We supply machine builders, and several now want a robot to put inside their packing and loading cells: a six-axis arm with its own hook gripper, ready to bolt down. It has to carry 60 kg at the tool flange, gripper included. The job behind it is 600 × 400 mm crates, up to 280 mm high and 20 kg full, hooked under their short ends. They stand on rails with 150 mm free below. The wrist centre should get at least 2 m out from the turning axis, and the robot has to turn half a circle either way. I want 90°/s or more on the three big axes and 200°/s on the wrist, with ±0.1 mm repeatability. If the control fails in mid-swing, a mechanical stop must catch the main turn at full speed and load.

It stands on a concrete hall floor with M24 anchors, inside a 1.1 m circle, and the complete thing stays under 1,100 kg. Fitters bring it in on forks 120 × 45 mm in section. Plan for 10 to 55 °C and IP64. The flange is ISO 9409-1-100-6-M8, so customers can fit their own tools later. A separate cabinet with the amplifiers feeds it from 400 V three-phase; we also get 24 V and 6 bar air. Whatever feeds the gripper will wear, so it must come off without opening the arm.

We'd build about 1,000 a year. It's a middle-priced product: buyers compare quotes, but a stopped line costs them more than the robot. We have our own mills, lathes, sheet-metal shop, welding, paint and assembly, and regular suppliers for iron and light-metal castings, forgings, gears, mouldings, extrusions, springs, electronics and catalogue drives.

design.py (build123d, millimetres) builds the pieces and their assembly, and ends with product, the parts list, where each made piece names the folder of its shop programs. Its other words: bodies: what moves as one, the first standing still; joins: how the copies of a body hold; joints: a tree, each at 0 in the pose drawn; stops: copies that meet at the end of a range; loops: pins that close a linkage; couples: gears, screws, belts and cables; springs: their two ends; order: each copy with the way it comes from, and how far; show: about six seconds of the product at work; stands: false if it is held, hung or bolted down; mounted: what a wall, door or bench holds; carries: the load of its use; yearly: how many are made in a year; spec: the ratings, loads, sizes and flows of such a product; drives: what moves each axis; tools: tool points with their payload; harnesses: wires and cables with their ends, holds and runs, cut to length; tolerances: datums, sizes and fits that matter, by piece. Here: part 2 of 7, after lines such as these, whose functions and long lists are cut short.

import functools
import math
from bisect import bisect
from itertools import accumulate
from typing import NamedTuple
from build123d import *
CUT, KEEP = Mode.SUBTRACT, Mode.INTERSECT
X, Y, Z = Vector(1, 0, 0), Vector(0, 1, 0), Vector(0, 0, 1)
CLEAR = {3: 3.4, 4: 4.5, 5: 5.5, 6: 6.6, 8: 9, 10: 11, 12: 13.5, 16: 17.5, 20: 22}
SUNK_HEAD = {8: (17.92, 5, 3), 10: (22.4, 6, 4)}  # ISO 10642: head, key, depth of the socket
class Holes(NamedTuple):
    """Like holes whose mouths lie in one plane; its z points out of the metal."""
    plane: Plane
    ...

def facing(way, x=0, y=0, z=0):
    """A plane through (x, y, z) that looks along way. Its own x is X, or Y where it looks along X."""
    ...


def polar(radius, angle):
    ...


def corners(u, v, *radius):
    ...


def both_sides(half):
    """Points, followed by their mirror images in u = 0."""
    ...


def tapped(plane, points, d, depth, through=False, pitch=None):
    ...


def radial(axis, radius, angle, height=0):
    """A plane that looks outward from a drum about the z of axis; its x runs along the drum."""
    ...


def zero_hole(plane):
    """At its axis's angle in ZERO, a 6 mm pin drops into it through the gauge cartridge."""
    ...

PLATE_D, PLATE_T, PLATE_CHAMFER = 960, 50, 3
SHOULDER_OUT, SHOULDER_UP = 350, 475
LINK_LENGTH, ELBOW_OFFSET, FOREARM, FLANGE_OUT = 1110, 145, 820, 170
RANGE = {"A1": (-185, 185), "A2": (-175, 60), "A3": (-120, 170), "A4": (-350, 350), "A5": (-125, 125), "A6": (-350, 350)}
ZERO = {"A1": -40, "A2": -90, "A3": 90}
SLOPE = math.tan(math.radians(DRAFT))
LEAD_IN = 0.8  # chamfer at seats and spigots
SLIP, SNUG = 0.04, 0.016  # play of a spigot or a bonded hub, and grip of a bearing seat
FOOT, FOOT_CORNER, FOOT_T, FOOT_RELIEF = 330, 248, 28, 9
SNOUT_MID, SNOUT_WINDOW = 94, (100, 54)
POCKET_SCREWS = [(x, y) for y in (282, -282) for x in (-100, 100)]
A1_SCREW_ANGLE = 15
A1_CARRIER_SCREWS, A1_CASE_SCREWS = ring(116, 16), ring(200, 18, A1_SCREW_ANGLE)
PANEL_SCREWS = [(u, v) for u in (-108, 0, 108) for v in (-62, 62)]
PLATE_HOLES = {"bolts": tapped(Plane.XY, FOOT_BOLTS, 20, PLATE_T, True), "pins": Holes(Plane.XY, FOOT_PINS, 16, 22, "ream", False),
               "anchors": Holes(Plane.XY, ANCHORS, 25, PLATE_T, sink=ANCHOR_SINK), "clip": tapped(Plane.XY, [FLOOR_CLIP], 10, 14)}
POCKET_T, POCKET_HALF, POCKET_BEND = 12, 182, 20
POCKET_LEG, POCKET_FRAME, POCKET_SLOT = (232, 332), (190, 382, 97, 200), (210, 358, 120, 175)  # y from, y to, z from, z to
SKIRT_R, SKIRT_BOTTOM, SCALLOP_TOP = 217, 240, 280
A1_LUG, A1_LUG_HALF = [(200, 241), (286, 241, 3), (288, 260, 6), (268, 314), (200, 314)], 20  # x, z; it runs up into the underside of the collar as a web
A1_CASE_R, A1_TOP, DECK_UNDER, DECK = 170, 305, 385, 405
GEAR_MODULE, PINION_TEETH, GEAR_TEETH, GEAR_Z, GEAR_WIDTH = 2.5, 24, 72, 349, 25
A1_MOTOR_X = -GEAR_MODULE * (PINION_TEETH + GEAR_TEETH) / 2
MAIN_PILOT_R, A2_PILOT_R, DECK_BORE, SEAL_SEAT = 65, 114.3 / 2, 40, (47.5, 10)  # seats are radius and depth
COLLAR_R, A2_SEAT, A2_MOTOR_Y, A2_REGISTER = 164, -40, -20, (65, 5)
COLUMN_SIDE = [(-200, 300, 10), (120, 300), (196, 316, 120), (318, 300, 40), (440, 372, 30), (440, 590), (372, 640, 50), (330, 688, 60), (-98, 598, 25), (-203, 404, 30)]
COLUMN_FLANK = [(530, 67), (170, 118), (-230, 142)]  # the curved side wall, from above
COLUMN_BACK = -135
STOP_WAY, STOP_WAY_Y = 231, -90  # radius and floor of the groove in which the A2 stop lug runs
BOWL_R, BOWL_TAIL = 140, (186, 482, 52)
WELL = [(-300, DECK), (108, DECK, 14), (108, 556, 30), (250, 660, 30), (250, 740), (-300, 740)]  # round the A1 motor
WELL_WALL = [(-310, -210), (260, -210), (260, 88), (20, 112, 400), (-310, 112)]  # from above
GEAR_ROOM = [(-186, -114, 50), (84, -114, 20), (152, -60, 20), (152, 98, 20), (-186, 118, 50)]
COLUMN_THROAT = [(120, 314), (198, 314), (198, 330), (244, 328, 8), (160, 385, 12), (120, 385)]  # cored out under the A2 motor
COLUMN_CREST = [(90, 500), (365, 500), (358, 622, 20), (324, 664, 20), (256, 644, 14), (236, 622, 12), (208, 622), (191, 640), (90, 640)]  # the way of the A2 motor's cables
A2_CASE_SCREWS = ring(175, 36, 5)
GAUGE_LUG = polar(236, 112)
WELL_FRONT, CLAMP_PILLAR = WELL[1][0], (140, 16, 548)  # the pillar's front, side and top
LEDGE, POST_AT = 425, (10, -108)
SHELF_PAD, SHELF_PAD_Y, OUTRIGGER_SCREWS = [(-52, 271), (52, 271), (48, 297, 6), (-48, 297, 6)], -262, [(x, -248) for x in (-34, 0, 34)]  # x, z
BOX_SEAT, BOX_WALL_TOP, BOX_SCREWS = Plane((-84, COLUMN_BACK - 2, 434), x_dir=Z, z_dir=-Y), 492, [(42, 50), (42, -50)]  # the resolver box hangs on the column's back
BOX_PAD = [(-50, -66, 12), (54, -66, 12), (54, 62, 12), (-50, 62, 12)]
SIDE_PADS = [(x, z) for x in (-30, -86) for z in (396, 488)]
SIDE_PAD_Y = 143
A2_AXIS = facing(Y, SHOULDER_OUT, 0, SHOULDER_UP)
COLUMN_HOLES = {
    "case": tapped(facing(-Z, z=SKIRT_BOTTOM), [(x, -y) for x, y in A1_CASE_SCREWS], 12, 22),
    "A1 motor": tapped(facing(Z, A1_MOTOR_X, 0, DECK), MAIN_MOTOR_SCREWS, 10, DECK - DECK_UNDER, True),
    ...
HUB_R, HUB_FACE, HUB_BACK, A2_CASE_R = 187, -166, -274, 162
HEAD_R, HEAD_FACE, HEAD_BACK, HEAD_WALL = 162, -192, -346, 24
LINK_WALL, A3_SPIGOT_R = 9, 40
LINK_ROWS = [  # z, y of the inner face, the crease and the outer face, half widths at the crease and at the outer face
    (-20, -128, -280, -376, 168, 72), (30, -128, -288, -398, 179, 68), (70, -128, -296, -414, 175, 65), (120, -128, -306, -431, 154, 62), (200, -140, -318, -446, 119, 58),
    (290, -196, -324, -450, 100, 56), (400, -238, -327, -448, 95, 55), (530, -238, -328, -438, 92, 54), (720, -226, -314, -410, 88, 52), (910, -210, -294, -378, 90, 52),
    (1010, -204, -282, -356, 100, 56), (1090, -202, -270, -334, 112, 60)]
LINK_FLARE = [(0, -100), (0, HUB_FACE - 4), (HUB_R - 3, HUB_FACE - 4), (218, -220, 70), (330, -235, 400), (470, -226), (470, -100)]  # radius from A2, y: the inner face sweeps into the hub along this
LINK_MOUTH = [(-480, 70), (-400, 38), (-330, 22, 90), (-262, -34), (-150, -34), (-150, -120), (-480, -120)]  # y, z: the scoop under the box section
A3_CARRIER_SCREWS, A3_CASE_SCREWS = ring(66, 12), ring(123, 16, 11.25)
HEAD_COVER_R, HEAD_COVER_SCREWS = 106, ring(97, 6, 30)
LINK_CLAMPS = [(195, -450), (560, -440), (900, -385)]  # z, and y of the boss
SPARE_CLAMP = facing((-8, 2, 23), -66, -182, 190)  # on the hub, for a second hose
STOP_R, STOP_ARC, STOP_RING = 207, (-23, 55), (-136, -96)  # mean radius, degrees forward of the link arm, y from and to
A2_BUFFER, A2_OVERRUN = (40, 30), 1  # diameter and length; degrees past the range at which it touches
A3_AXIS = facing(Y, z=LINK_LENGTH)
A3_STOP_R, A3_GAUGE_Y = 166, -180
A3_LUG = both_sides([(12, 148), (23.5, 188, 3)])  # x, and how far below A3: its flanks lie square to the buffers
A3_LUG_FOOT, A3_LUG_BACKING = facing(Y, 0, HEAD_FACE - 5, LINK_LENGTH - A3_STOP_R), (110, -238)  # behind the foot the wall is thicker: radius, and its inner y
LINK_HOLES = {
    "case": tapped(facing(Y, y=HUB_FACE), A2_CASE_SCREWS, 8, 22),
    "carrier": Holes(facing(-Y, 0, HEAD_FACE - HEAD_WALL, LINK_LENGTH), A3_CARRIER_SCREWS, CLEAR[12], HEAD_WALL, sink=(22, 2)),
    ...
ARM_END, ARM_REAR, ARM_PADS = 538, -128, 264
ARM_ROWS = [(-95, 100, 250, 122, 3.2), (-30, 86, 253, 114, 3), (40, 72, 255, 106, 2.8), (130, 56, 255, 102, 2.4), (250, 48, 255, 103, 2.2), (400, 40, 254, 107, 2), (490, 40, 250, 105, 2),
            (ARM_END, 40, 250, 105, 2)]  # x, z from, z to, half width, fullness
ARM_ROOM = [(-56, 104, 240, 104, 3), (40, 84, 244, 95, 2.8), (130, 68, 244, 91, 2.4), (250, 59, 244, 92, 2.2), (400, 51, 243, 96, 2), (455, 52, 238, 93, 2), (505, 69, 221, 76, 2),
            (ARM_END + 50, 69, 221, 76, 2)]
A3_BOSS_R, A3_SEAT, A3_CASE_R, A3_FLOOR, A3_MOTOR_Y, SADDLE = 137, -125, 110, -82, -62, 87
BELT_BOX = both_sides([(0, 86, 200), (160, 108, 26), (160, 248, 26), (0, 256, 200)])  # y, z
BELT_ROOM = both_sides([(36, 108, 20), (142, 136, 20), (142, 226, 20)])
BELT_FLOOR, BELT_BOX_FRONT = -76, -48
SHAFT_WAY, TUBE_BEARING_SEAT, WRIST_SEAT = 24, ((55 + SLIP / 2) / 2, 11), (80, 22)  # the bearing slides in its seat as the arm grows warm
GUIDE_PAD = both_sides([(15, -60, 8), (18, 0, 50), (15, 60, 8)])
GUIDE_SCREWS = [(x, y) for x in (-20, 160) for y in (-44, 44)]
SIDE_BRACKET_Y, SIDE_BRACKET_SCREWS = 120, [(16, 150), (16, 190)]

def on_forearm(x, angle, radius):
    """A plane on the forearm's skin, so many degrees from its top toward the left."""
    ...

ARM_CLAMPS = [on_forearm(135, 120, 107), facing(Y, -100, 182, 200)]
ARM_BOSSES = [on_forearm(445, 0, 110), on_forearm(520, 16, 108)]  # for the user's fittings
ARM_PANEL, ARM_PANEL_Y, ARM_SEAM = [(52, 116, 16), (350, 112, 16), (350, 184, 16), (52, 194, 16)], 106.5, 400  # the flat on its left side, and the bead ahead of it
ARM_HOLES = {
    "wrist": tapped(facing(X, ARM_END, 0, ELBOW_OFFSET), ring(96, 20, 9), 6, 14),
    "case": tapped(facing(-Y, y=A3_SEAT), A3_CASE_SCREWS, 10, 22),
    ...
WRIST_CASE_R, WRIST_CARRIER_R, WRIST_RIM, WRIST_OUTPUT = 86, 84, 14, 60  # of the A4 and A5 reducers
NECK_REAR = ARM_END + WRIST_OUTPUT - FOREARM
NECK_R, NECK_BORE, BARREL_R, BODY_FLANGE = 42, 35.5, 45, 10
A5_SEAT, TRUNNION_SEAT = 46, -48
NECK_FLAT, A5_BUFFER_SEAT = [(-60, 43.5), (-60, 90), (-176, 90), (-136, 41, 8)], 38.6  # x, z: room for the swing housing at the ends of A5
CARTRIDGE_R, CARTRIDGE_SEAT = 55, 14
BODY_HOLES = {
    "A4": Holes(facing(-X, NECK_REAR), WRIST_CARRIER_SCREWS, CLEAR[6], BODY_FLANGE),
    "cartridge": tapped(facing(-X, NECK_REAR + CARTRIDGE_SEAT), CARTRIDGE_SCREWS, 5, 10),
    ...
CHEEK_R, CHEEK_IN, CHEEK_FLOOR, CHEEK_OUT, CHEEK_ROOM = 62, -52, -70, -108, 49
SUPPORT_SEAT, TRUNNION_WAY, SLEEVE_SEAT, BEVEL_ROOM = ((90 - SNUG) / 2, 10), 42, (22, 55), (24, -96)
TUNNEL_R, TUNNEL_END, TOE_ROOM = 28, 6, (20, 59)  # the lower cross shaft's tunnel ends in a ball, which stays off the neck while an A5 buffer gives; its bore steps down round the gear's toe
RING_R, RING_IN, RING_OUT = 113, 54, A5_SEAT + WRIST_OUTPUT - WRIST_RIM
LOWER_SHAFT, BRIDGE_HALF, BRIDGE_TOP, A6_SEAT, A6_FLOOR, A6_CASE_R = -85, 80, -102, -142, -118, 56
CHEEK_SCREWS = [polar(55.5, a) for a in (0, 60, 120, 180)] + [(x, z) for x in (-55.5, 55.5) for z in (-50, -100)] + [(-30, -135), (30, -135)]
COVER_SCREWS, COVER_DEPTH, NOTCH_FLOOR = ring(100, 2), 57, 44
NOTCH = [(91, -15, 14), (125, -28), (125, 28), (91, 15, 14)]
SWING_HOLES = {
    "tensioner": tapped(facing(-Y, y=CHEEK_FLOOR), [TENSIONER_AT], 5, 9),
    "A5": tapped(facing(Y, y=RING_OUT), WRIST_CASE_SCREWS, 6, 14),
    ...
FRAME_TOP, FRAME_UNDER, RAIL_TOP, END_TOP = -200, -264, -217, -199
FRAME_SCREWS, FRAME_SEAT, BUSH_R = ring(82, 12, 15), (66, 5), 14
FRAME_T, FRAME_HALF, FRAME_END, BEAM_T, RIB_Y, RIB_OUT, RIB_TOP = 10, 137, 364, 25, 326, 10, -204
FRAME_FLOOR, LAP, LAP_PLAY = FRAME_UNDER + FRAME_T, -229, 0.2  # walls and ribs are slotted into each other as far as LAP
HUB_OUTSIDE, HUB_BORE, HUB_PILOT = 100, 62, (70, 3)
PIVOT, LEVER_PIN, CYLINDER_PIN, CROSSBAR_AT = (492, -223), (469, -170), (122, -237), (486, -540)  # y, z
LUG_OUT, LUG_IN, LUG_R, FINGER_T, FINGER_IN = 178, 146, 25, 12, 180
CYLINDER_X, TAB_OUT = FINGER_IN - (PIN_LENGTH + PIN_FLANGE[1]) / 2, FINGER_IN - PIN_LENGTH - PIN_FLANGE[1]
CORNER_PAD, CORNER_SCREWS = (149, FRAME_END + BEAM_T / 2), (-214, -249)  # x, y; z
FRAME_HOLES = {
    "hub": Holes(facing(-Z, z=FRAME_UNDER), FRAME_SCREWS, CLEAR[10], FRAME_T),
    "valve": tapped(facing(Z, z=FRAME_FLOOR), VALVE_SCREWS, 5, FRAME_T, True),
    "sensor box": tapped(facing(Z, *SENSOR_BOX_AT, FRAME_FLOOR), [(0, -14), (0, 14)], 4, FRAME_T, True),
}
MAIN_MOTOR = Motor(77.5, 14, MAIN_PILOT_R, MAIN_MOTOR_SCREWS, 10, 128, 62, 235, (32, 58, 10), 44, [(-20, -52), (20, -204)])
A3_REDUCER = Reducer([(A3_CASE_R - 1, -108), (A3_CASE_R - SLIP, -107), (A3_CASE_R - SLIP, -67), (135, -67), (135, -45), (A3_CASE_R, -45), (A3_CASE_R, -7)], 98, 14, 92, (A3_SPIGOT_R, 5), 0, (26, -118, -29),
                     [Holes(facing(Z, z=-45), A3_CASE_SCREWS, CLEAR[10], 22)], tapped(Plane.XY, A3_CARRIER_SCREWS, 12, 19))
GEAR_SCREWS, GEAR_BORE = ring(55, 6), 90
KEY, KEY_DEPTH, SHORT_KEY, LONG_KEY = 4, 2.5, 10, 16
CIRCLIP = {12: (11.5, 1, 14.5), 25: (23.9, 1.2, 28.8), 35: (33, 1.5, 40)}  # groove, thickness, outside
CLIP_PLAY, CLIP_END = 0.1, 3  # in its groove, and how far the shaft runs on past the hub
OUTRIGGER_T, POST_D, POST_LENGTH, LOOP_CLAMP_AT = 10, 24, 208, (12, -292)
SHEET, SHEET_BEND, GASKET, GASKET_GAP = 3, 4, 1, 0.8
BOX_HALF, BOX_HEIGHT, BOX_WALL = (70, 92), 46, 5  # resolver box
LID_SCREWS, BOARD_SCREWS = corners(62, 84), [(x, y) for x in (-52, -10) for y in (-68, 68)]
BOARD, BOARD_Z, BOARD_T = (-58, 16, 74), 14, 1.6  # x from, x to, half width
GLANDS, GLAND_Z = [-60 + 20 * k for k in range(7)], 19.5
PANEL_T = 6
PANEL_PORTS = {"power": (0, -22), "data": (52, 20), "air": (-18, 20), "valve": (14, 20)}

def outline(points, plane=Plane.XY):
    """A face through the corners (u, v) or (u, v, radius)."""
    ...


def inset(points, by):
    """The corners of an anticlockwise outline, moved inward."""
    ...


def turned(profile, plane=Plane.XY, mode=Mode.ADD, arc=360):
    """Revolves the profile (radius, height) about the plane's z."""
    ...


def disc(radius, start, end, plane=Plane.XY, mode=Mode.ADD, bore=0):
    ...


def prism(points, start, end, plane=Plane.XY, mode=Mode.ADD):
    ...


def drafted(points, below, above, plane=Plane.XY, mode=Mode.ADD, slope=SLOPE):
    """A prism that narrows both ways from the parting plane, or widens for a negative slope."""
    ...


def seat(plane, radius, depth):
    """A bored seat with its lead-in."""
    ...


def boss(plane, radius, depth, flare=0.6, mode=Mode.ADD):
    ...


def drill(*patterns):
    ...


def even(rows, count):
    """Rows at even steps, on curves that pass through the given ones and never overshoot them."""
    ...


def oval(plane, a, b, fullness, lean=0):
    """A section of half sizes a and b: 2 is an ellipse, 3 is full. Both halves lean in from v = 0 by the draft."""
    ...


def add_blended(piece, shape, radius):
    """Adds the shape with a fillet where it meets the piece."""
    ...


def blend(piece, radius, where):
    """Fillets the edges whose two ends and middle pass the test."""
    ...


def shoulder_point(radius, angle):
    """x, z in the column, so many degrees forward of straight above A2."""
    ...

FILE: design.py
def a2_stop_way():
    """The room that the stop lug sweeps. It leaves a wedge behind and below A2, whose two faces lie square to the buffers as they touch."""
    rear, front = (RANGE["A2"][k] + 90 + STOP_ARC[k] + A2_OVERRUN * way for k, way in enumerate((-1, 1)))
    tip = lambda radius, angle, way: shoulder_point(math.hypot(radius, A2_BUFFER[1]), angle + way * math.degrees(math.atan2(A2_BUFFER[1], radius)))
    wedge = [tip(150, rear, -1), tip(250, rear, -1), tip(250, front, 1), tip(150, front, 1)]
    with BuildPart(mode=Mode.PRIVATE) as room:
        disc(STOP_WAY, -200, STOP_WAY_Y, A2_AXIS)
        prism(wedge, 0, 210, Plane.XZ, CUT)
        disc(HUB_R + 6, -200, A2_SEAT, A2_AXIS)
        prism([(236, 295), (262, 295), (262, 330), (236, 330)], -A2_SEAT, -STOP_WAY_Y, Plane.XZ)  # the lip under the hub ends blunt
        prism([(90, 530), (SHOULDER_OUT, SHOULDER_UP), (SHOULDER_OUT + 60, 740), (90, 740)], -A2_SEAT, 200, Plane.XZ)
    return room.part


@functools.cache
def column_skin():
    with BuildPart() as skin:
        drafted(COLUMN_SIDE, -160, -COLUMN_BACK, Plane.XZ)
        blend(skin, 8, lambda p: p.Y < COLUMN_BACK + 0.1)
        turned([(0, A2_SEAT), (COLLAR_R - 5, A2_SEAT), (COLLAR_R - 1, A2_SEAT + 5), (COLLAR_R, 0), (COLLAR_R - 4, 160), (0, 160)], A2_AXIS)
        with BuildSketch(Plane.XY.offset(200)):
            with BuildLine():
                ThreePointArc(*COLUMN_FLANK)
                Polyline(COLUMN_FLANK[2], (COLUMN_FLANK[2][0], 200), (COLUMN_FLANK[0][0], 200), COLUMN_FLANK[0])
            make_face()
        extrude(amount=520, dir=Z, mode=CUT)
        fillet(skin.faces().filter_by(GeomType.CYLINDER).sort_by(SortBy.AREA)[-1].edges(), 8)
        skirt = turned([(0, SKIRT_BOTTOM), (SKIRT_R, SKIRT_BOTTOM), (SKIRT_R, 332, 16), (110, 352), (0, 352)], mode=Mode.PRIVATE)
        add_blended(skin, skirt, 12)
        drafted(A1_LUG, -A1_LUG_HALF, A1_LUG_HALF, Plane.XZ)
        prism([(150, 283), (222, 283), (250, 322), (150, 322)], -STOP_WAY_Y, 1 - COLUMN_BACK, Plane.XZ)  # the wedge's toe backs the whole of the forward buffer
        loft([outline(inset(SHELF_PAD, -grow)[2:] + [(x * (1 + grow / 52), z) for x, z in SHELF_PAD[:2]], Plane.XZ.offset(-y)) for y, grow in ((-204, 2), (SHELF_PAD_Y, 0))])
        drafted(BOX_PAD, -3, 0, BOX_SEAT, slope=-0.3)
        for x, z in SIDE_PADS:
            drafted([(x + u, z + v, r) for u, v, r in corners(14, 16, 6)], 0, 16, Plane.XZ.offset(-SIDE_PAD_Y), slope=-0.2)
        x, y = GAUGE_LUG
        drafted([(x + u, 328 + v, r) for u, v, r in corners(18, 11 + 100 * SLOPE, 4)], -114, 0, Plane.XZ.offset(100 - y))
        loft([outline([(x - half, 326), (x + half, 326), (x + half, top, 4), (x - half, top, 4)], Plane.XZ.offset(-out)) for out, half, top in ((120, 10, 386), (y - 12, 7, 338))])  # its gusset
    return skin.part


def bowl_mouth(y, grow):
    """The drop-shaped opening round the A2 motor."""
    (x, z, tail), head = BOWL_TAIL, Vector(SHOULDER_OUT, SHOULDER_UP)
    tip = Vector(x, z)
    back = (tip - head).normalized()
    upper, lower = (back.rotate(Axis.Z, way * math.degrees(math.acos((BOWL_R - tail) / (tip - head).length))) for way in (-1, 1))
    big, small = BOWL_R + grow, tail + grow
    edges = [Edge.make_three_point_arc(head + lower * big, head - back * big, head + upper * big), Edge.make_line(head + upper * big, tip + upper * small),
             Edge.make_three_point_arc(tip + upper * small, tip + back * small, tip + lower * small), Edge.make_line(tip + lower * small, head + lower * big)]
    return Plane.XZ.offset(-y) * Face(Wire(edges))


def column_rooms(stock=0):
    """The gear room, and the hollows round the two motors and the A2 reducer; stock is left in the bores."""
    with BuildPart() as gears:
        bore = A1_CASE_R - stock
        turned([(0, SKIRT_BOTTOM - 10), (bore, SKIRT_BOTTOM - 10), (bore, SKIRT_BOTTOM + 16), (A1_CASE_R + 3, SKIRT_BOTTOM + 16), (A1_CASE_R + 3, A1_TOP + 16, 8),
                (100, A1_TOP + 30), (34, A1_TOP + 30), (34, DECK + 10), (0, DECK + 10)])
        prism(GEAR_ROOM, A1_TOP + 9, DECK_UNDER)
        prism(COLUMN_THROAT, -86, -A2_MOTOR_Y, Plane.XZ)
        disc(DECK_BORE, A1_TOP, DECK + 10, facing(Z, A1_MOTOR_X))
    with BuildPart() as hollows:
        prism(WELL, -200, 200, Plane.XZ)
        prism(WELL_WALL, DECK, 750, mode=KEEP)
        prism([(-34, -200), (120, -200), (120, -84), (-34, -84, 12)], DECK - 1, LEDGE, mode=CUT)
        prism([(-220, -200), (-10, -200), (-10, COLUMN_BACK + 14, 5), (-220, COLUMN_BACK + 14)], DECK - 1, BOX_WALL_TOP, mode=CUT)
        prism(COLUMN_CREST, -85, -A2_MOTOR_Y - 6, Plane.XZ)
        front, side, top = CLAMP_PILLAR
        prism([(WELL_FRONT, -side), (front, -side), (front, side, 6), (WELL_FRONT, side)], DECK + 50, top, mode=CUT)
        loft([bowl_mouth(A2_MOTOR_Y, -2), bowl_mouth(150, 4)], ruled=True)
        disc(A2_PILOT_R - stock, A2_SEAT - 10, 0, A2_AXIS)
        add(a2_stop_way())
    return gears.part, hollows.part


def scallops():
    """The pockets round the skirt, between the ribs that the A1 screws go up into."""
    pocket = prism([(185, -14, 13), (235, -17), (235, 17), (185, 14, 13)], SKIRT_BOTTOM - 10, SCALLOP_TOP, mode=Mode.PRIVATE)
    return [pocket.rotate(Axis.Z, A1_SCREW_ANGLE + 360 * (k + 0.5) / len(A1_CASE_SCREWS)) for k in range(len(A1_CASE_SCREWS) - 1)]  # none behind the A1 lug


def make_column():
    with BuildPart() as column:
        add(column_skin())
        for room in column_rooms():
            add(room, mode=CUT)
        add(scallops(), mode=CUT)
        seat(facing(-Z, z=SKIRT_BOTTOM), A1_CASE_R, 10)
        seat(facing(Z, A1_MOTOR_X, 0, DECK), MAIN_PILOT_R, 5)
        seat(facing(Z, z=DECK), *SEAL_SEAT)  # shaft seal round the cable tube
        disc(DECK_BORE, DECK_UNDER - 1, DECK, mode=CUT)
        seat(A2_AXIS.offset(A2_MOTOR_Y), A2_PILOT_R, 5)
        seat(facing(-Y, SHOULDER_OUT, A2_SEAT, SHOULDER_UP), *A2_REGISTER)
        drill(*COLUMN_HOLES.values())
    return column.part


def stop_end(k):
    """The rear (0) or front (1) end face of the stop lug, in the link arm's frame."""
    up, forward = polar(1, STOP_ARC[k])
    return Plane((forward * STOP_R, sum(STOP_RING) / 2, up * STOP_R), x_dir=(forward, 0, up), z_dir=Vector(up, 0, -forward) * (1 if k else -1) + Y * SLOPE)


STOP_HOLES = {"case": Holes(facing(Y, y=STOP_RING[1]), A2_CASE_SCREWS, CLEAR[8], STOP_RING[1] - STOP_RING[0]), "rear": tapped(stop_end(0), [(0, 0)], 10, 16), "front": tapped(stop_end(1), [(0, 0)], 10, 16),
              "zero": zero_hole(radial(facing(Y), HUB_R - 0.7, 90 - ZERO["A2"], COLUMN_HOLES["A2 gauge"].plane.origin.Y))}


def stop_ring_skin(stock=0):
    back, front = STOP_RING[0] - stock, STOP_RING[1] + stock
    lean = lambda y: (y - STOP_RING[0]) * SLOPE
    with BuildPart() as skin:
        up, forward = polar(1, STOP_ARC[0] - 1)
        crest = [(STOP_R + 20 - lean(back), back), (STOP_R + 19, STOP_RING[1] - 10, 12), (STOP_R + 9 - stock, front)]
        turned([(HUB_R - 6, back), *crest, (HUB_R - 6, front)], Plane((0, 0, 0), x_dir=(forward, 0, up), z_dir=Y), arc=STOP_ARC[1] - STOP_ARC[0] + 2)
        for k in (0, 1):
            split(bisect_by=stop_end(k), keep=Keep.BOTTOM)
        turned([(A2_CASE_R - 1.5 * stock, back), (HUB_R - lean(back), back), (HUB_R - lean(front), front), (A2_CASE_R - stock, front)], facing(Y))
    return skin.part


def make_stop_ring():
    with BuildPart() as stop_ring:
        add(stop_ring_skin())
        seat(facing(-Y, y=STOP_RING[0]), A2_CASE_R, 5)
        drill(*STOP_HOLES.values())
    return stop_ring.part


def link_shank(wall=0):
    """The faceted box section, or with a wall the room in it."""
    sections = []
    for z, inner, crease, outer, wide, narrow in even(LINK_ROWS, 28):
        half = [(0, outer, 200), (narrow, outer + 7, 16), (wide, crease, 24), (wide - 2, inner - 30, 14), (0, inner + 6, 150)]
        sections.append(outline(inset(both_sides(half), wall), Plane.XY.offset(z)))
    return loft(sections, mode=Mode.PRIVATE)


LINK_HUB = [(0, HUB_FACE), (HUB_R, HUB_FACE), (HUB_R, HUB_BACK + 8, 34), (0, HUB_BACK)]
LINK_HEAD = [(0, HEAD_FACE), (98, HEAD_FACE), (104, HEAD_FACE - 4), (HEAD_R, HEAD_FACE - 8, 12), (HEAD_R, -300, 50), (112, HEAD_BACK), (0, HEAD_BACK)]
HEAD_RIB_HALF = 16  # a rib inside the head feeds the cover's rim as the iron freezes
HEAD_RIB = [(HEAD_R - HEAD_WALL, HEAD_FACE), (HEAD_R - HEAD_WALL, -285, 30), (104, HEAD_BACK + 22), (104, HEAD_BACK), (HEAD_R, HEAD_BACK), (HEAD_R, HEAD_FACE)]


@functools.cache
def link_skin():
    with BuildPart() as skin:
        add(link_shank())
        prism(LINK_MOUTH, -200, 200, Plane.YZ, CUT)
        turned(LINK_FLARE, facing(Y), CUT)
        turned(LINK_HUB, facing(Y))
        turned(LINK_HEAD, A3_AXIS)
        for z, y in LINK_CLAMPS:
            boss(facing(-Y, 0, y, z), 15, 14)
        boss(SPARE_CLAMP, 12, 18, 0.2)
        boss(A3_LUG_FOOT, 32, 36, 0.7)
        add_blended(skin, prism(A3_LUG, A3_LUG_FOOT.origin.Y - 1, HUB_FACE, A3_AXIS, Mode.PRIVATE), 2)
    return skin.part


@functools.cache
def link_rooms():
    """The room along the link arm with its upper head, and the cup of its hub."""
    with BuildPart() as room:
        add(link_shank(LINK_WALL))
        turned([(0, -100), (0, HUB_BACK - 4), (HUB_R - 14, HUB_BACK - 4), (HUB_R - 14, HUB_FACE - 42, 6), (222, -230, 60), (330, -245, 400), (470, -236), (470, -100)], facing(Y), CUT)
        disc(HEAD_R - 8, HEAD_FACE - HEAD_WALL - 6, 0, A3_AXIS, CUT)
        disc(A3_LUG_BACKING[0], A3_LUG_BACKING[1] - A3_LUG_FOOT.origin.Y, 0, A3_LUG_FOOT, CUT)
        disc(HEAD_R - 40, -400, HEAD_BACK + 24, A3_AXIS, CUT)
        turned([(0, HEAD_FACE - HEAD_WALL), (HEAD_R - 12, HEAD_FACE - HEAD_WALL, 8), (HEAD_R - 12, -295, 38), (116, HEAD_BACK + 20), (86, HEAD_BACK + 20), (86, HEAD_BACK - 30), (0, HEAD_BACK - 30)], A3_AXIS)
        prism(HEAD_RIB, LINK_LENGTH - HEAD_RIB_HALF, LINK_LENGTH + HEAD_RIB_HALF, mode=CUT)
        for z, y in LINK_CLAMPS:
            disc(14, -28, 0, facing(-Y, 0, y, z), CUT)
    with BuildPart() as cup:
        turned([(0, HUB_FACE + 10), (156, HUB_FACE + 10), (156, HUB_FACE - 34), (162, HUB_FACE - 44), (162, HUB_BACK + 20, 22), (0, HUB_BACK + 14)], facing(Y))
    return room.part, cup.part


def make_link_arm():
    with BuildPart() as link:
        add(link_skin())
        for room in link_rooms():
            add(room, mode=CUT)
        seat(facing(Y, y=HUB_FACE), A2_CASE_R, 12)
        seat(A3_AXIS.offset(HEAD_FACE), A3_SPIGOT_R, HEAD_WALL + 1)
        disc(HEAD_COVER_R + 3, HEAD_BACK - 40, HEAD_BACK, A3_AXIS, CUT)
        drill(*LINK_HOLES.values())
    return link.part


def forearm_section(x, low, high, half, fullness):
    return oval(Plane((x, 0, (low + high) / 2), x_dir=Z, z_dir=X), (high - low) / 2, half, fullness, SLOPE)


def forearm(rows, count):
    return loft([forearm_section(*row) for row in even(rows, count)], mode=Mode.PRIVATE)


@functools.cache
def arm_skin():
    with BuildPart() as skin:
        add(forearm(ARM_ROWS, 14))
        add_blended(skin, turned([(0, A3_SEAT), (A3_BOSS_R, A3_SEAT), (A3_BOSS_R + 2, A3_MOTOR_Y + 6, 14), (0, A3_MOTOR_Y + 6)], facing(Y), Mode.PRIVATE), 12)
        with BuildPart(mode=Mode.ADD):
            prism(BELT_BOX, ARM_REAR, BELT_BOX_FRONT, Plane.YZ)
            prism([(ARM_REAR - 1, -170), (BELT_BOX_FRONT - 14, -170, 30), (BELT_BOX_FRONT - 1, 0), (BELT_BOX_FRONT - 14, 170, 30), (ARM_REAR - 1, 170)], 0, 300, mode=KEEP)
        for x in sorted({x for x, _ in GUIDE_SCREWS}):
            drafted([(x + u, v, r) for u, v, r in GUIDE_PAD], -40, 0, Plane.XY.offset(ARM_PADS), slope=-0.15)
        drafted([(16 + u, 170 + v, r) for u, v, r in corners(14, 36, 10)], 0, 20, Plane.XZ.offset(-SIDE_BRACKET_Y), slope=-0.3)
        boss(ARM_CLAMPS[0], 14, 18, 1)
        boss(ARM_CLAMPS[1], 14, 26, 0.2)
        for plane in (ARM_BOSSES[0], on_forearm(215, 106, 113)):
            boss(plane, 11, 10)
        drafted(corners(10, 20, 9), -11, 0, ARM_BOSSES[1], slope=-0.6)
        drafted(ARM_PANEL, 0, 24, Plane.XZ.offset(-ARM_PANEL_Y), slope=-1)
        x, low, high, half, fullness = next(row for row in ARM_ROWS if row[0] == ARM_SEAM)
        loft([forearm_section(x + along, low - rise, high + rise, half + rise, fullness) for along, rise in ((-7, -2), (0, 1.2), (7, -2))], ruled=True)
    return skin.part


def saddle():
    """The hollow under the forearm in which the A3 motor lies."""
    return prism(corners(SADDLE, SADDLE, 30), A3_MOTOR_Y, 150, facing(Y), Mode.PRIVATE)


@functools.cache
def arm_room():
    with BuildPart() as room:
        add(forearm(ARM_ROOM, 20))
        prism(corners(SADDLE + 11, SADDLE + 11, 40), -150, 150, facing(Y), CUT)
        disc(A3_BOSS_R - 2, -150, A3_MOTOR_Y + 2, facing(Y), CUT)
        for plane in (ARM_CLAMPS[0], ARM_BOSSES[0]):
            disc(14, -27, 0, plane, CUT)
    return room.part


def make_arm():
    with BuildPart() as arm:
        add(arm_skin())
        add(arm_room(), mode=CUT)
        add(saddle(), mode=CUT)
        prism(BELT_ROOM, ARM_REAR - 1, BELT_FLOOR, Plane.YZ, CUT)
        seat(facing(-X, BELT_FLOOR, 0, ELBOW_OFFSET), *TUBE_BEARING_SEAT)  # bearing of the A4 shaft
        disc(SHAFT_WAY, BELT_FLOOR, -50, facing(X, z=ELBOW_OFFSET), CUT)
        seat(facing(X, ARM_END, 0, ELBOW_OFFSET), *WRIST_SEAT)
        disc(A3_BOSS_R + 1, -170, A3_SEAT, facing(Y), CUT)
        seat(facing(-Y, y=A3_SEAT), A3_CASE_R, A3_FLOOR - A3_SEAT)
        seat(facing(Y, y=A3_MOTOR_Y), MAIN_PILOT_R, 25)
        drill(*ARM_HOLES.values())
    return arm.part


@functools.cache
def wrist_body_skin():
    with BuildPart() as skin:
        front = NECK_REAR + BODY_FLANGE
        turned([(0, NECK_REAR), (WRIST_CARRIER_R, NECK_REAR), (WRIST_CARRIER_R, front), (68, front), (67, front + 32, 60), (NECK_R, -100, 120), (NECK_R, -4), (0, -4)], facing(X))
        inner = A5_SEAT - BODY_FLANGE
        turned([(0, TRUNNION_SEAT), (BARREL_R - 5, TRUNNION_SEAT), (BARREL_R, TRUNNION_SEAT + 6), (BARREL_R, 8, 30), (64, inner), (WRIST_CARRIER_R, inner), (WRIST_CARRIER_R, A5_SEAT), (0, A5_SEAT)], facing(Y))
        for k, side in ((1, 1), (2, -1)):
            prism([(x, z * side, *r) for x, z, *r in NECK_FLAT], -34, 60, Plane.XZ, CUT)
            turned([(0, 0), (11.5, 0), (13, 8), (0, 8)], BODY_HOLES[f"buffer {k}"].plane, CUT)
    return skin.part


def wrist_body_room(stock=0):
    with BuildPart() as room:
        disc(NECK_BORE, NECK_REAR - 10, -8, facing(X))
        turned([(0, TRUNNION_SEAT - 10), (SLEEVE_SEAT[0] - stock, TRUNNION_SEAT - 10), (SLEEVE_SEAT[0] - stock, -29), (37, -29, 5), (37, A5_SEAT + 10), (0, A5_SEAT + 10)], facing(Y))
    return room.part


def make_wrist_body():
    with BuildPart() as body:
        add(wrist_body_skin())
        add(wrist_body_room(), mode=CUT)
        seat(facing(-X, NECK_REAR), CARTRIDGE_R, CARTRIDGE_SEAT)
        seat(facing(Y, y=A5_SEAT), CARTRIDGE_R, 4)
        seat(facing(-Y, y=TRUNNION_SEAT), SLEEVE_SEAT[0], 5)
        drill(*BODY_HOLES.values())
    return body.part


CHEEK = both_sides([(CHEEK_R, A6_SEAT, 14), (CHEEK_R, CHEEK_R, CHEEK_R)])  # x, z
CHEEK_POCKET = both_sides([(CHEEK_ROOM, -127, 30), (CHEEK_ROOM, CHEEK_ROOM, CHEEK_ROOM)])


@functools.cache
def swing_skin():
    with BuildPart() as skin:
        prism(CHEEK, -CHEEK_IN, -CHEEK_OUT, Plane.XZ)
        foot, shoulder = (52, A6_SEAT), polar(RING_R, -29)
        with BuildSketch(Plane.XZ.offset(-RING_OUT)):
            with BuildLine():
                ThreePointArc(shoulder, (0, RING_R), (-shoulder[0], shoulder[1]))
                Polyline((-shoulder[0], shoulder[1]), (-foot[0], foot[1]), foot, shoulder)
            make_face()
        extrude(amount=RING_OUT - RING_IN, dir=-Y)
        prism(both_sides([(0, CHEEK_IN - 0.2), (130, CHEEK_IN - 4.7), (130, RING_IN + 4.7), (0, RING_IN + 0.2)]), -200, 200, mode=CUT)  # draft between the cheeks
        blend(skin, 4, lambda p: abs(p.Y - CHEEK_IN) < 6 and p.Z > -1 and math.hypot(p.X, p.Z) > CHEEK_R - 1)
        blend(skin, 5, lambda p: abs(p.Y - RING_IN) < 6 and p.Z > -60 and math.hypot(p.X, p.Z) > RING_R - 1)
        bridge = both_sides([(54, -92, 6), (BRIDGE_HALF, -40, 30), (BRIDGE_HALF, 40, 30), (46, 86, 6)])
        loft([outline(bridge, Plane.XY.offset(A6_SEAT)), outline(bridge, Plane.XY.offset(BRIDGE_TOP - 10)), outline([(x * 0.89, y, r) for x, y, r in inset(bridge, 9)], Plane.XY.offset(BRIDGE_TOP + 2))], ruled=True)
        turned([(0, CHEEK_IN - 8), (TUNNEL_R, CHEEK_IN - 8), (TUNNEL_R, TUNNEL_END, TUNNEL_R), (0, TUNNEL_END)], facing(Y, z=LOWER_SHAFT))
        boss(facing(Z, z=-90), 29, 14, 1)
    return skin.part


def make_swing_housing():
    with BuildPart() as swing:
        add(swing_skin())
        prism(CHEEK_POCKET, -CHEEK_FLOOR, -CHEEK_OUT + 1, Plane.XZ, CUT)
        seat(facing(-Y, y=CHEEK_FLOOR), *SUPPORT_SEAT)  # support bearing
        disc(TRUNNION_WAY, CHEEK_FLOOR, 0, facing(Y), CUT)
        seat(facing(-Y, 0, CHEEK_FLOOR, LOWER_SHAFT), *SLEEVE_SEAT)
        disc(TOE_ROOM[0], CHEEK_FLOOR, CHEEK_FLOOR + TOE_ROOM[1], facing(Y, z=LOWER_SHAFT), CUT)
        seat(facing(Y, y=RING_OUT), WRIST_CASE_R, RING_OUT - RING_IN + 1)
        seat(facing(-Z, z=A6_SEAT), A6_CASE_R, A6_FLOOR - A6_SEAT)
        disc(BEVEL_ROOM[0], A6_FLOOR - 1, BEVEL_ROOM[1], mode=CUT)
        drill(*SWING_HOLES.values())
    return swing.part


def wrist_cover_skin(rim=GASKET_GAP):
    """The round cover over the A5 reducer; the swing housing's face is z = 0."""
    with BuildPart() as skin:
        turned([(0, rim), (RING_R - rim * SLOPE, rim), (RING_R - 2, COVER_DEPTH - 3, 6), (30, COVER_DEPTH + 2, 500), (0, COVER_DEPTH + 2)])
        for turn in (0, 180):
            drafted(NOTCH, 0, 20, Plane.XY.offset(NOTCH_FLOOR).rotated((0, 0, turn)), CUT, -SLOPE)
    return skin.part


def wrist_cover_room(stock=0):
    with BuildPart() as room:
        turned([(0, -6), (RING_R - 5.3, -6), (RING_R - 7.5, COVER_DEPTH - 9, 4), (0, COVER_DEPTH - 4)])
        for turn, (x, y) in zip((0, 180), COVER_SCREWS):
            boss(facing(-Z, x, y, WRIST_RIM - stock), 8 - SLOPE * stock, NOTCH_FLOOR - WRIST_RIM + stock, SLOPE, CUT)
            prism(inset(NOTCH, -5), NOTCH_FLOOR - 5, COVER_DEPTH, Plane.XY.rotated((0, 0, turn)), CUT)
        boss(facing(-Z, z=COVER_DEPTH - 9), 15, 8, mode=CUT)
    return room.part


COVER_HOLES = {"screws": Holes(facing(Z, z=NOTCH_FLOOR), COVER_SCREWS, CLEAR[5], NOTCH_FLOOR - WRIST_RIM, sink=(12, 1)),
               "plug": tapped(facing(Z, z=COVER_DEPTH + 2), [(0, 0)], 16, 11, True, 1.5)._replace(sink=(24, 1))}


def make_wrist_cover():
    with BuildPart() as cover:
        add(wrist_cover_skin())
        add(wrist_cover_room(), mode=CUT)
        drill(*COVER_HOLES.values())
    return cover.part


BRACKET_PLAN = [(FRAME_HALF - 3, FRAME_END - 2, 3), (CORNER_PAD[0] + 1.5, FRAME_END - 2, 3), (CORNER_PAD[0] + 1.5, 398, 12), (LUG_OUT - 4, 440, 20), (LUG_OUT - 4, PIVOT[0], 3), (LUG_IN + 4, PIVOT[0], 3),
                (LUG_IN + 4, 446, 20), (124, 400, 6), (124, FRAME_END + BEAM_T - 3, 3), (FRAME_HALF - 3, FRAME_END + BEAM_T - 3, 3)]
BRACKET_LUG = facing(X, LUG_OUT, *PIVOT)
BRACKET_HOLES = Holes(facing(X, CORNER_PAD[0] + 1.5), [(CORNER_PAD[1], z) for z in CORNER_SCREWS], CLEAR[8], CORNER_PAD[0] + 1.5 - FRAME_HALF, sink=(16, 2))

def pivot_bracket_skin():
    with BuildPart() as skin:
        drafted(BRACKET_PLAN, FRAME_UNDER - PIVOT[1], END_TOP - 2 - PIVOT[1], Plane.XY.offset(PIVOT[1]))
        prism([(392, FRAME_UNDER), (PIVOT[0] + 5, PIVOT[1] + 4 - LUG_R), (PIVOT[0] + 5, FRAME_UNDER - 5), (392, FRAME_UNDER - 5)], 0, 200, Plane.YZ, CUT)
        with BuildPart():
            disc(LUG_R, LUG_IN - LUG_OUT - 2, 4, BRACKET_LUG)
            drafted([(LUG_IN - 1, 440), (LUG_OUT + 3, 440), (LUG_OUT + 3, 540), (LUG_IN - 1, 540)], -LUG_R - 1, LUG_R + 1, Plane.XY.offset(PIVOT[1]), KEEP)
    return skin.part


def make_pivot_bracket():
    """Its rebate sits on a corner of the end beam, and two screws hold it there."""
    with BuildPart() as bracket:
        add(pivot_bracket_skin())
        prism(corners(FRAME_HALF, FRAME_END + BEAM_T), FRAME_UNDER, END_TOP, mode=CUT)
        disc(LUG_R + 2, 0, 5, BRACKET_LUG, CUT)
        seat(BRACKET_LUG, BUSH_R, LUG_OUT - LUG_IN + 3)
        drill(BRACKET_HOLES)
    return bracket.part


def make_mirrored_pivot_bracket():
    with BuildPart() as bracket:
        mirror(make_pivot_bracket(), Plane.XZ)
    return bracket.part


# ---------------------------------------------------------------- the gripper's frame: a plate with walls, ribs, end beams and lugs welded on


FRAME_WINDOWS = [[(112, 66, 8), (112, 226, 12), (10, 226, 12), (10, 118, 8), (70, 104, 40)], [(112, 246, 10), (112, 308, 10), (44, 308, 10), (44, 246, 10)]]
LAP_HALF = FRAME_T / 2 + LAP_PLAY
FRAME_WALL = both_sides([(FRAME_END, FRAME_FLOOR), (FRAME_END, RIB_TOP), (RIB_Y + LAP_HALF, RIB_TOP), (RIB_Y + LAP_HALF, LAP), (RIB_Y - LAP_HALF, LAP), (RIB_Y - LAP_HALF, RAIL_TOP)])  # y, z
FRAME_RIB = both_sides([(FRAME_HALF - FRAME_T - LAP_PLAY, FRAME_FLOOR), (FRAME_HALF - FRAME_T - LAP_PLAY, LAP + LAP_PLAY), (FRAME_HALF + LAP_PLAY, LAP + LAP_PLAY), (FRAME_HALF + LAP_PLAY, FRAME_UNDER),
                        (FRAME_HALF + RIB_OUT - 2.5, FRAME_UNDER, 2), (FRAME_HALF + RIB_OUT - 2.5, RIB_TOP, 3), (112, RIB_TOP, 8), (90, LAP, 8)])  # x, z
BEAM_HOLES = [tapped(facing(way).offset(FRAME_HALF), [(0, side * (CORNER_SCREWS[0] - CORNER_SCREWS[1]) / 2) for side in (1, -1)], 8, 21) for way in (Z, -Z)]
CYLINDER_LUG, STIFFENER = (TAB_OUT - FRAME_HALF, 30, 30), (RIB_OUT, FRAME_T, RAIL_TOP - FRAME_UNDER)
LUG_THREAD = tapped(facing(X, CYLINDER_LUG[0] / 2), [(0, 0)], 8, CYLINDER_LUG[0], True)
FRAME_HUB = [(HUB_BORE, FRAME_FLOOR - HUB_PILOT[1]), (HUB_PILOT[0] - 1, FRAME_FLOOR - HUB_PILOT[1]), (HUB_PILOT[0] - LAP_PLAY, FRAME_FLOOR - HUB_PILOT[1] + LEAD_IN), (HUB_PILOT[0] - LAP_PLAY, FRAME_FLOOR),
             (HUB_OUTSIDE - 1, FRAME_FLOOR), (HUB_OUTSIDE, FRAME_FLOOR + 1), (HUB_OUTSIDE, FRAME_TOP - 1), (HUB_OUTSIDE - 1, FRAME_TOP), (FRAME_SEAT[0] + LEAD_IN, FRAME_TOP),
             (FRAME_SEAT[0], FRAME_TOP - LEAD_IN), (FRAME_SEAT[0], FRAME_TOP - FRAME_SEAT[1]), (HUB_BORE, FRAME_TOP - FRAME_SEAT[1])]
HUB_HOLES = Holes(facing(Z, z=FRAME_TOP), FRAME_SCREWS, CLEAR[10], FRAME_TOP - FRAME_FLOOR)


def make_gripper_frame():
    with BuildPart() as plate:
        prism(corners(FRAME_HALF, FRAME_END), FRAME_UNDER, FRAME_FLOOR)
        for window in FRAME_WINDOWS:
            for u, v in corners(1, 1):
                prism([(u * x, v * y, r) for x, y, r in window], FRAME_UNDER, FRAME_FLOOR, mode=CUT)
        disc(HUB_PILOT[0], FRAME_UNDER, FRAME_FLOOR, mode=CUT)
        drill(*FRAME_HOLES.values())
    return plate.part


def make_frame_wall():
    return flat_piece(FRAME_WALL, FRAME_T, [])


def make_frame_rib():
    return flat_piece(FRAME_RIB, FRAME_T, [])


def sawn_bar(size, *holes):
    with BuildPart() as bar:
        Box(*size)
        drill(*holes)
    return bar.part


def make_end_beam():
    return sawn_bar((BEAM_T, END_TOP - FRAME_UNDER, 2 * FRAME_HALF), *BEAM_HOLES)


def make_cylinder_lug():
    return sawn_bar(CYLINDER_LUG, LUG_THREAD)


def make_wall_stiffener():
    return sawn_bar(STIFFENER)


def make_frame_hub():
    """The frame's twelve screws clamp it between the plate and the adapter disc."""
    return turned_piece(FRAME_HUB, HUB_HOLES)


# ---------------------------------------------------------------- other made pieces


def make_floor_plate():
    with BuildPart() as plate:
        disc(PLATE_D / 2, -PLATE_T, 0)
        chamfer(plate.faces().sort_by(Axis.Z)[-1].edges(), PLATE_CHAMFER)
        drill(*PLATE_HOLES.values())
    return plate.part


def fold(section, start, end, plane, thickness, radius, mode=Mode.ADD):
    """A bent strip; section lists the corners of its outside, turning left."""
    normals = [Z.cross((Vector(*b) - Vector(*a)).normalized()) for a, b in zip(section, section[1:])]
    shifts = [normals[0], *(a + b for a, b in zip(normals, normals[1:])), normals[-1]]
    bent = [0 < k < len(section) - 1 for k in range(len(section))]
    outside = [(*p, (radius + thickness) * b) for p, b in zip(section, bent)]
    inside = [(p[0] + s.X * thickness, p[1] + s.Y * thickness, radius * b) for p, s, b in zip(section, shifts, bent)]
    prism(outside + inside[::-1], start, end, plane, mode)


POCKET_UPRIGHT = [(POCKET_LEG[0], FOOT_T), (POCKET_LEG[1], FOOT_T), (POCKET_LEG[1], POCKET_FRAME[2], 10), (POCKET_FRAME[1], POCKET_FRAME[2], 12), (POCKET_FRAME[1], POCKET_FRAME[3], 10),
                  (POCKET_FRAME[0], POCKET_FRAME[3], 10), (POCKET_FRAME[0], POCKET_FRAME[2], 12), (POCKET_LEG[0], POCKET_FRAME[2], 10)]
POCKET_WINDOW = [(POCKET_SLOT[i], POCKET_SLOT[k], 7) for i, k in ((0, 2), (1, 2), (1, 3), (0, 3))]
POCKET_HOLES = Holes(facing(Z, z=FOOT_T + POCKET_T), POCKET_SCREWS[:2], CLEAR[16], POCKET_T)


def make_fork_pocket():
    with BuildPart() as pocket:
        fold([(-POCKET_HALF, 210), (-POCKET_HALF, FOOT_T), (POCKET_HALF, FOOT_T), (POCKET_HALF, 210)], -400, -180, Plane.XZ, POCKET_T, POCKET_BEND)
        prism(POCKET_UPRIGHT, -200, 200, Plane.YZ, KEEP)
        prism(POCKET_WINDOW, -200, 200, Plane.YZ, CUT)
        drill(POCKET_HOLES)
    return pocket.part


def flat_piece(edge, thickness, holes, window=None):
    """Sheet on z = 0; holes lists (points, diameter)."""
    with BuildPart() as piece:
        with BuildSketch():
            add(outline(edge))
            if window:
                add(outline(window), mode=CUT)
            for points, d in holes:
                with Locations(*points):
                    Circle(d / 2, mode=CUT)
        extrude(amount=thickness, dir=Z)
    return piece.part


def round_edge(radius):
    return corners(radius, radius, radius)


PANEL_EDGE = corners(117, 71, 8)
POWER_FIXING, POWER_WINDOW = corners(65, 16), corners(56.5, 18, 2)  # heavy-duty housing, size 24 B
POWER_SOCKET_SCREWS = [(PANEL_PORTS["power"][0] + u, PANEL_PORTS["power"][1] + v) for u, v in POWER_FIXING]
PANEL_HOLES = {"power": tapped(facing(Z, z=PANEL_T), POWER_SOCKET_SCREWS, 4, PANEL_T, True), "data": tapped(facing(Z, z=PANEL_T), [PANEL_PORTS["data"]], 20, PANEL_T, True, 1.5),
               "ports": tapped(facing(Z, z=PANEL_T), [PANEL_PORTS["air"], PANEL_PORTS["valve"]], 16, PANEL_T, True, 1.5)}


def make_connector_panel():
    u, v = PANEL_PORTS["power"]
    with BuildPart() as panel:
        add(flat_piece(PANEL_EDGE, PANEL_T, [(PANEL_SCREWS, CLEAR[5])], [(u + a, v + b, r) for a, b, r in POWER_WINDOW]))
        drill(*PANEL_HOLES.values())
    return panel.part


PANEL_GASKET = (PANEL_EDGE, GASKET, [(PANEL_SCREWS, 6)], corners(*SNOUT_WINDOW, 16))


def make_panel_gasket():
    return flat_piece(*PANEL_GASKET)


def make_head_cover():
    return flat_piece(round_edge(HEAD_COVER_R), SHEET, [(HEAD_COVER_SCREWS, CLEAR[5])])


def make_cheek_cover():
    return flat_piece(CHEEK, SHEET, [(CHEEK_SCREWS, CLEAR[5])])


CHEEK_GASKET = (CHEEK, GASKET, [(CHEEK_SCREWS, 6)], CHEEK_POCKET)


def make_cheek_gasket():
    return flat_piece(*CHEEK_GASKET)


COVER_GASKET = (round_edge(RING_R), GASKET, [([(0, 0)], 2 * RING_R - 12)])


def make_cover_gasket():
    return flat_piece(*COVER_GASKET)


def make_box_lid():
    return flat_piece(corners(*BOX_HALF, 8), SHEET, [(LID_SCREWS, CLEAR[4])])


BOX_ROOM = both_sides([(54, -87, 4), (54, -76, 6), (64, -76, 4), (64, 76, 4), (54, 76, 6), (54, 87, 4)])
BOX_HOLES = {"lid": tapped(facing(Z, z=BOX_HEIGHT), LID_SCREWS, 4, 10), "board": tapped(facing(Z, z=BOARD_Z), BOARD_SCREWS, 3, 7),
             "floor": Holes(facing(Z, z=BOX_WALL), BOX_SCREWS, CLEAR[5], BOX_WALL), "glands": tapped(facing(X, BOX_HALF[0], 0, GLAND_Z), [(y, 0) for y in GLANDS], 12, 8, True, 1.5)}


BOX_GASKET = (corners(*BOX_HALF, 8), GASKET, [(LID_SCREWS, 5)], BOX_ROOM)


def make_box_gasket():
    return flat_piece(*BOX_GASKET)


def resolver_box_skin(stock=0):
    return drafted(inset(corners(*BOX_HALF, 8), -stock * SLOPE), -BOX_HEIGHT - 2 * stock, 0, Plane.XY.offset(BOX_HEIGHT + stock), Mode.PRIVATE)


def resolver_box_room(stock=0):
    with BuildPart() as room:
        drafted(inset(BOX_ROOM, -BOX_WALL * SLOPE), -BOX_HEIGHT, 0, Plane.XY.offset(BOX_HEIGHT + BOX_WALL))
        for x, y in BOARD_SCREWS:
            boss(facing(Z, x, y, BOARD_Z + stock), 4.5 - 0.1 * stock, BOARD_Z - 2 + stock, 0.1, CUT)
    return room.part


GLAND_SEATS = BOX_HOLES["glands"]._replace(sink=(18, 1.5))


def make_resolver_box():
    with BuildPart() as box:
        add(resolver_box_skin())
        add(resolver_box_room(), mode=CUT)
        drill(BOX_HOLES["lid"], BOX_HOLES["board"], BOX_HOLES["floor"], GLAND_SEATS)
    return box.part


def make_resolver_board():
    rear, front, half = BOARD
    return flat_piece([(rear, -half), (front, -half), (front, half), (rear, half)], BOARD_T, [(BOARD_SCREWS, 3.2), ([(front - 4.6, GLANDS[0]), *((front - 4.6, y + v) for y in GLANDS[1:] for v in (-2.35, 2.35))], 3)])


OUTRIGGER = [(50, -224, 8), (-50, -224, 8), (-50, -270, 20), (-10, -316, 16), (50, -316, 24)]
OUTRIGGER_HOLES = {"clamp": tapped(facing(Z, z=OUTRIGGER_T), [LOOP_CLAMP_AT], 10, OUTRIGGER_T, True),
                   "screws": Holes(facing(-Z), [(x, -y) for x, y in OUTRIGGER_SCREWS], CLEAR[10], OUTRIGGER_T, countersink=SUNK_HEAD[10][0])}


def make_outrigger():
    """Carries the hose out under the link arm, clear of it even with the rear buffer squeezed. Its screws are sunk, to pass over the A1 stop's dog"""
    with BuildPart() as plate:
        add(flat_piece(OUTRIGGER, OUTRIGGER_T, []))
        drill(*OUTRIGGER_HOLES.values())
    return plate.part


def chamfered(radius, start, end, bore=0, edge=0.5):
    return [(bore, start), (radius - edge, start), (radius, start + edge), (radius, end - edge), (radius - edge, end), (bore, end)]


POST_HOLES = [tapped(facing(Z, z=POST_LENGTH), [(0, 0)], 10, 20), tapped(facing(-Z), [(0, 0)], 10, 20)]


def make_clamp_post():
    with BuildPart() as post:
        disc(POST_D / 2, 0, POST_LENGTH)
        drill(*POST_HOLES)
    return post.part


def flank(module, teeth, backlash):
    """One side of a tooth gap that is centred on angle 0, from the root to past the tip, as (radius, degrees)."""
    pitch, pressure = module * teeth / 2, math.radians(20)
    base, root = pitch * math.cos(pressure), pitch - 1.25 * module
    roll = lambda r: math.tan(a := math.acos(min(base / r, 1))) - a
    radii = [root + 2.4 * module * k / 6 for k in range(7)]
    return [(r, math.degrees((math.pi * module / 2 + backlash) / (2 * pitch) + roll(r) - roll(pitch))) for r in radii]


def tooth_gap(side):
    other = [Vector(p.X, -p.Y, p.Z) for p in side]
    return Face(Wire([Edge.make_spline(side), Edge.make_line(side[-1], other[-1]), Edge.make_spline(other[::-1]), Edge.make_line(other[0], side[0])]))


BACKLASH = 0.08


def spur_teeth(teeth, width):
    gap = extrude(tooth_gap([Vector(*polar(r, a), -1) for r, a in flank(GEAR_MODULE, teeth, BACKLASH)]), width + 2, dir=Z, mode=Mode.PRIVATE)
    add([gap.rotate(Axis.Z, 360 * k / teeth) for k in range(teeth)], mode=CUT)


def hub_keyway(bore, key):
    """How far a DIN 6885 keyway reaches from the axis."""
    return bore / 2 + {4: 1.8, 6: 2.8, 10: 3.3}[key]


def keyed_bore(bore, key, start, end):
    disc(bore / 2, start, end, mode=CUT)
    prism([(0, -key / 2), (hub_keyway(bore, key), -key / 2), (hub_keyway(bore, key), key / 2), (0, key / 2)], start, end, mode=CUT)


def gear_blank(teeth, bore, width):
    tip, r = GEAR_MODULE * (teeth / 2 + 1), bore / 2
    return [(r + 0.5, 0), *chamfered(tip, 0, width)[1:-1], (r + 0.5, width), (r, width - 0.5), (r, 0.5)]


PINION_WIDTH = 34
PINION, CENTRE_GEAR = gear_blank(PINION_TEETH, MAIN_MOTOR.shaft[0] + SLIP, PINION_WIDTH), gear_blank(GEAR_TEETH, GEAR_BORE, GEAR_WIDTH)
GEAR_HOLES = Holes(facing(Z, z=GEAR_WIDTH), GEAR_SCREWS, CLEAR[6], GEAR_WIDTH)


def make_pinion():
    with BuildPart() as pinion:
        turned(PINION)
        spur_teeth(PINION_TEETH, PINION_WIDTH)
        keyed_bore(MAIN_MOTOR.shaft[0] + SLIP, MAIN_MOTOR.shaft[2], 0, PINION_WIDTH)
    return pinion.part


def make_centre_gear():
    with BuildPart() as gear:
        turned(CENTRE_GEAR)
        spur_teeth(GEAR_TEETH, GEAR_WIDTH)
        drill(GEAR_HOLES)
    return gear.part


A3_STOP_T, A3_STOP_FOOT, A3_STOP_ENDS, A3_ZERO_R = 46, 16, (8, 42), 140


def a3_stop_end(k):
    u, v = polar(1, A3_STOP_ENDS[k])
    out, high = Vector(-v, u) * (1 if k else -1), 28
    return Plane(Vector(u, v) * A3_STOP_R + (Z - out * SLOPE) * high, x_dir=(u, v, 0), z_dir=out + Z * SLOPE)


def sector(inner, outer, start, end, corner=3):
    """The corners of a piece of a ring."""
    middle, stretch = (start + end) / 2, 1 / math.cos(math.radians(end - start) / 2)
    return [(*polar(inner, start), corner), (*polar(outer, start), corner), (*polar(outer * stretch, middle), 0.86 * outer), (*polar(outer, end), corner), (*polar(inner, end), corner),
            (*polar(inner * stretch, middle), 0.86 * inner)]


A3_STOP_LUG = sector(134, 186, *A3_STOP_ENDS)
A3_ZERO_PAD = [(118, -12, 3), (A3_ZERO_R + 1, -12, 3), (A3_ZERO_R + 1, 12, 3), (118, 12, 3)]
A3_STOP_HOLES = {"screws": Holes(facing(Z, z=A3_STOP_FOOT), A3_CASE_SCREWS, 10.5, A3_STOP_FOOT, sink=(18, 2)),
                 "lower": tapped(a3_stop_end(0), [(0, 0)], 10, 17), "upper": tapped(a3_stop_end(1), [(0, 0)], 10, 17),
                 "zero": zero_hole(radial(Plane.XY, A3_ZERO_R, ZERO["A3"] - 180, HEAD_FACE - A3_REDUCER.case[4][1] - A3_GAUGE_Y))}


def a3_stop_skin(stock=0):
    under, lean = Plane.XY.offset(-stock), lambda z: z * SLOPE
    with BuildPart() as skin:
        turned([(A3_CASE_R + 1 + lean(-stock), -stock), (A3_BOSS_R - lean(-stock), -stock), (A3_BOSS_R - lean(A3_STOP_FOOT), A3_STOP_FOOT), (A3_CASE_R + 1 + lean(A3_STOP_FOOT), A3_STOP_FOOT)])
        for edge, angle in ((A3_STOP_LUG, 0), (A3_ZERO_PAD, ZERO["A3"] - 180)):
            drafted(inset(edge, lean(-stock)), 0, A3_STOP_T + stock, under.rotated((0, 0, angle)))
    return skin.part


def make_a3_stop_block():
    """A ring under all sixteen screws of the A3 reducer, with the lug that carries the buffers"""
    with BuildPart() as block:
        add(a3_stop_skin())
        drill(*A3_STOP_HOLES.values())
    return block.part


def keyways(diameter, stations):
    for z, length in stations:
        prism(corners(KEY / 2, length / 2, KEY / 2), -KEY_DEPTH, 2, facing(X, diameter / 2, 0, z), CUT)


def clip_groove(d, face, side=1):
    """Root radius, from and to of the groove for a circlip that lies on this side of a face."""
    root, thickness, _ = CIRCLIP[d]
    return root / 2, *sorted((face, face + side * (thickness + CLIP_PLAY)))


def cut_grooves(grooves):
    for root, start, end in grooves:
        disc(root + 3, start, end, mode=CUT, bore=root)
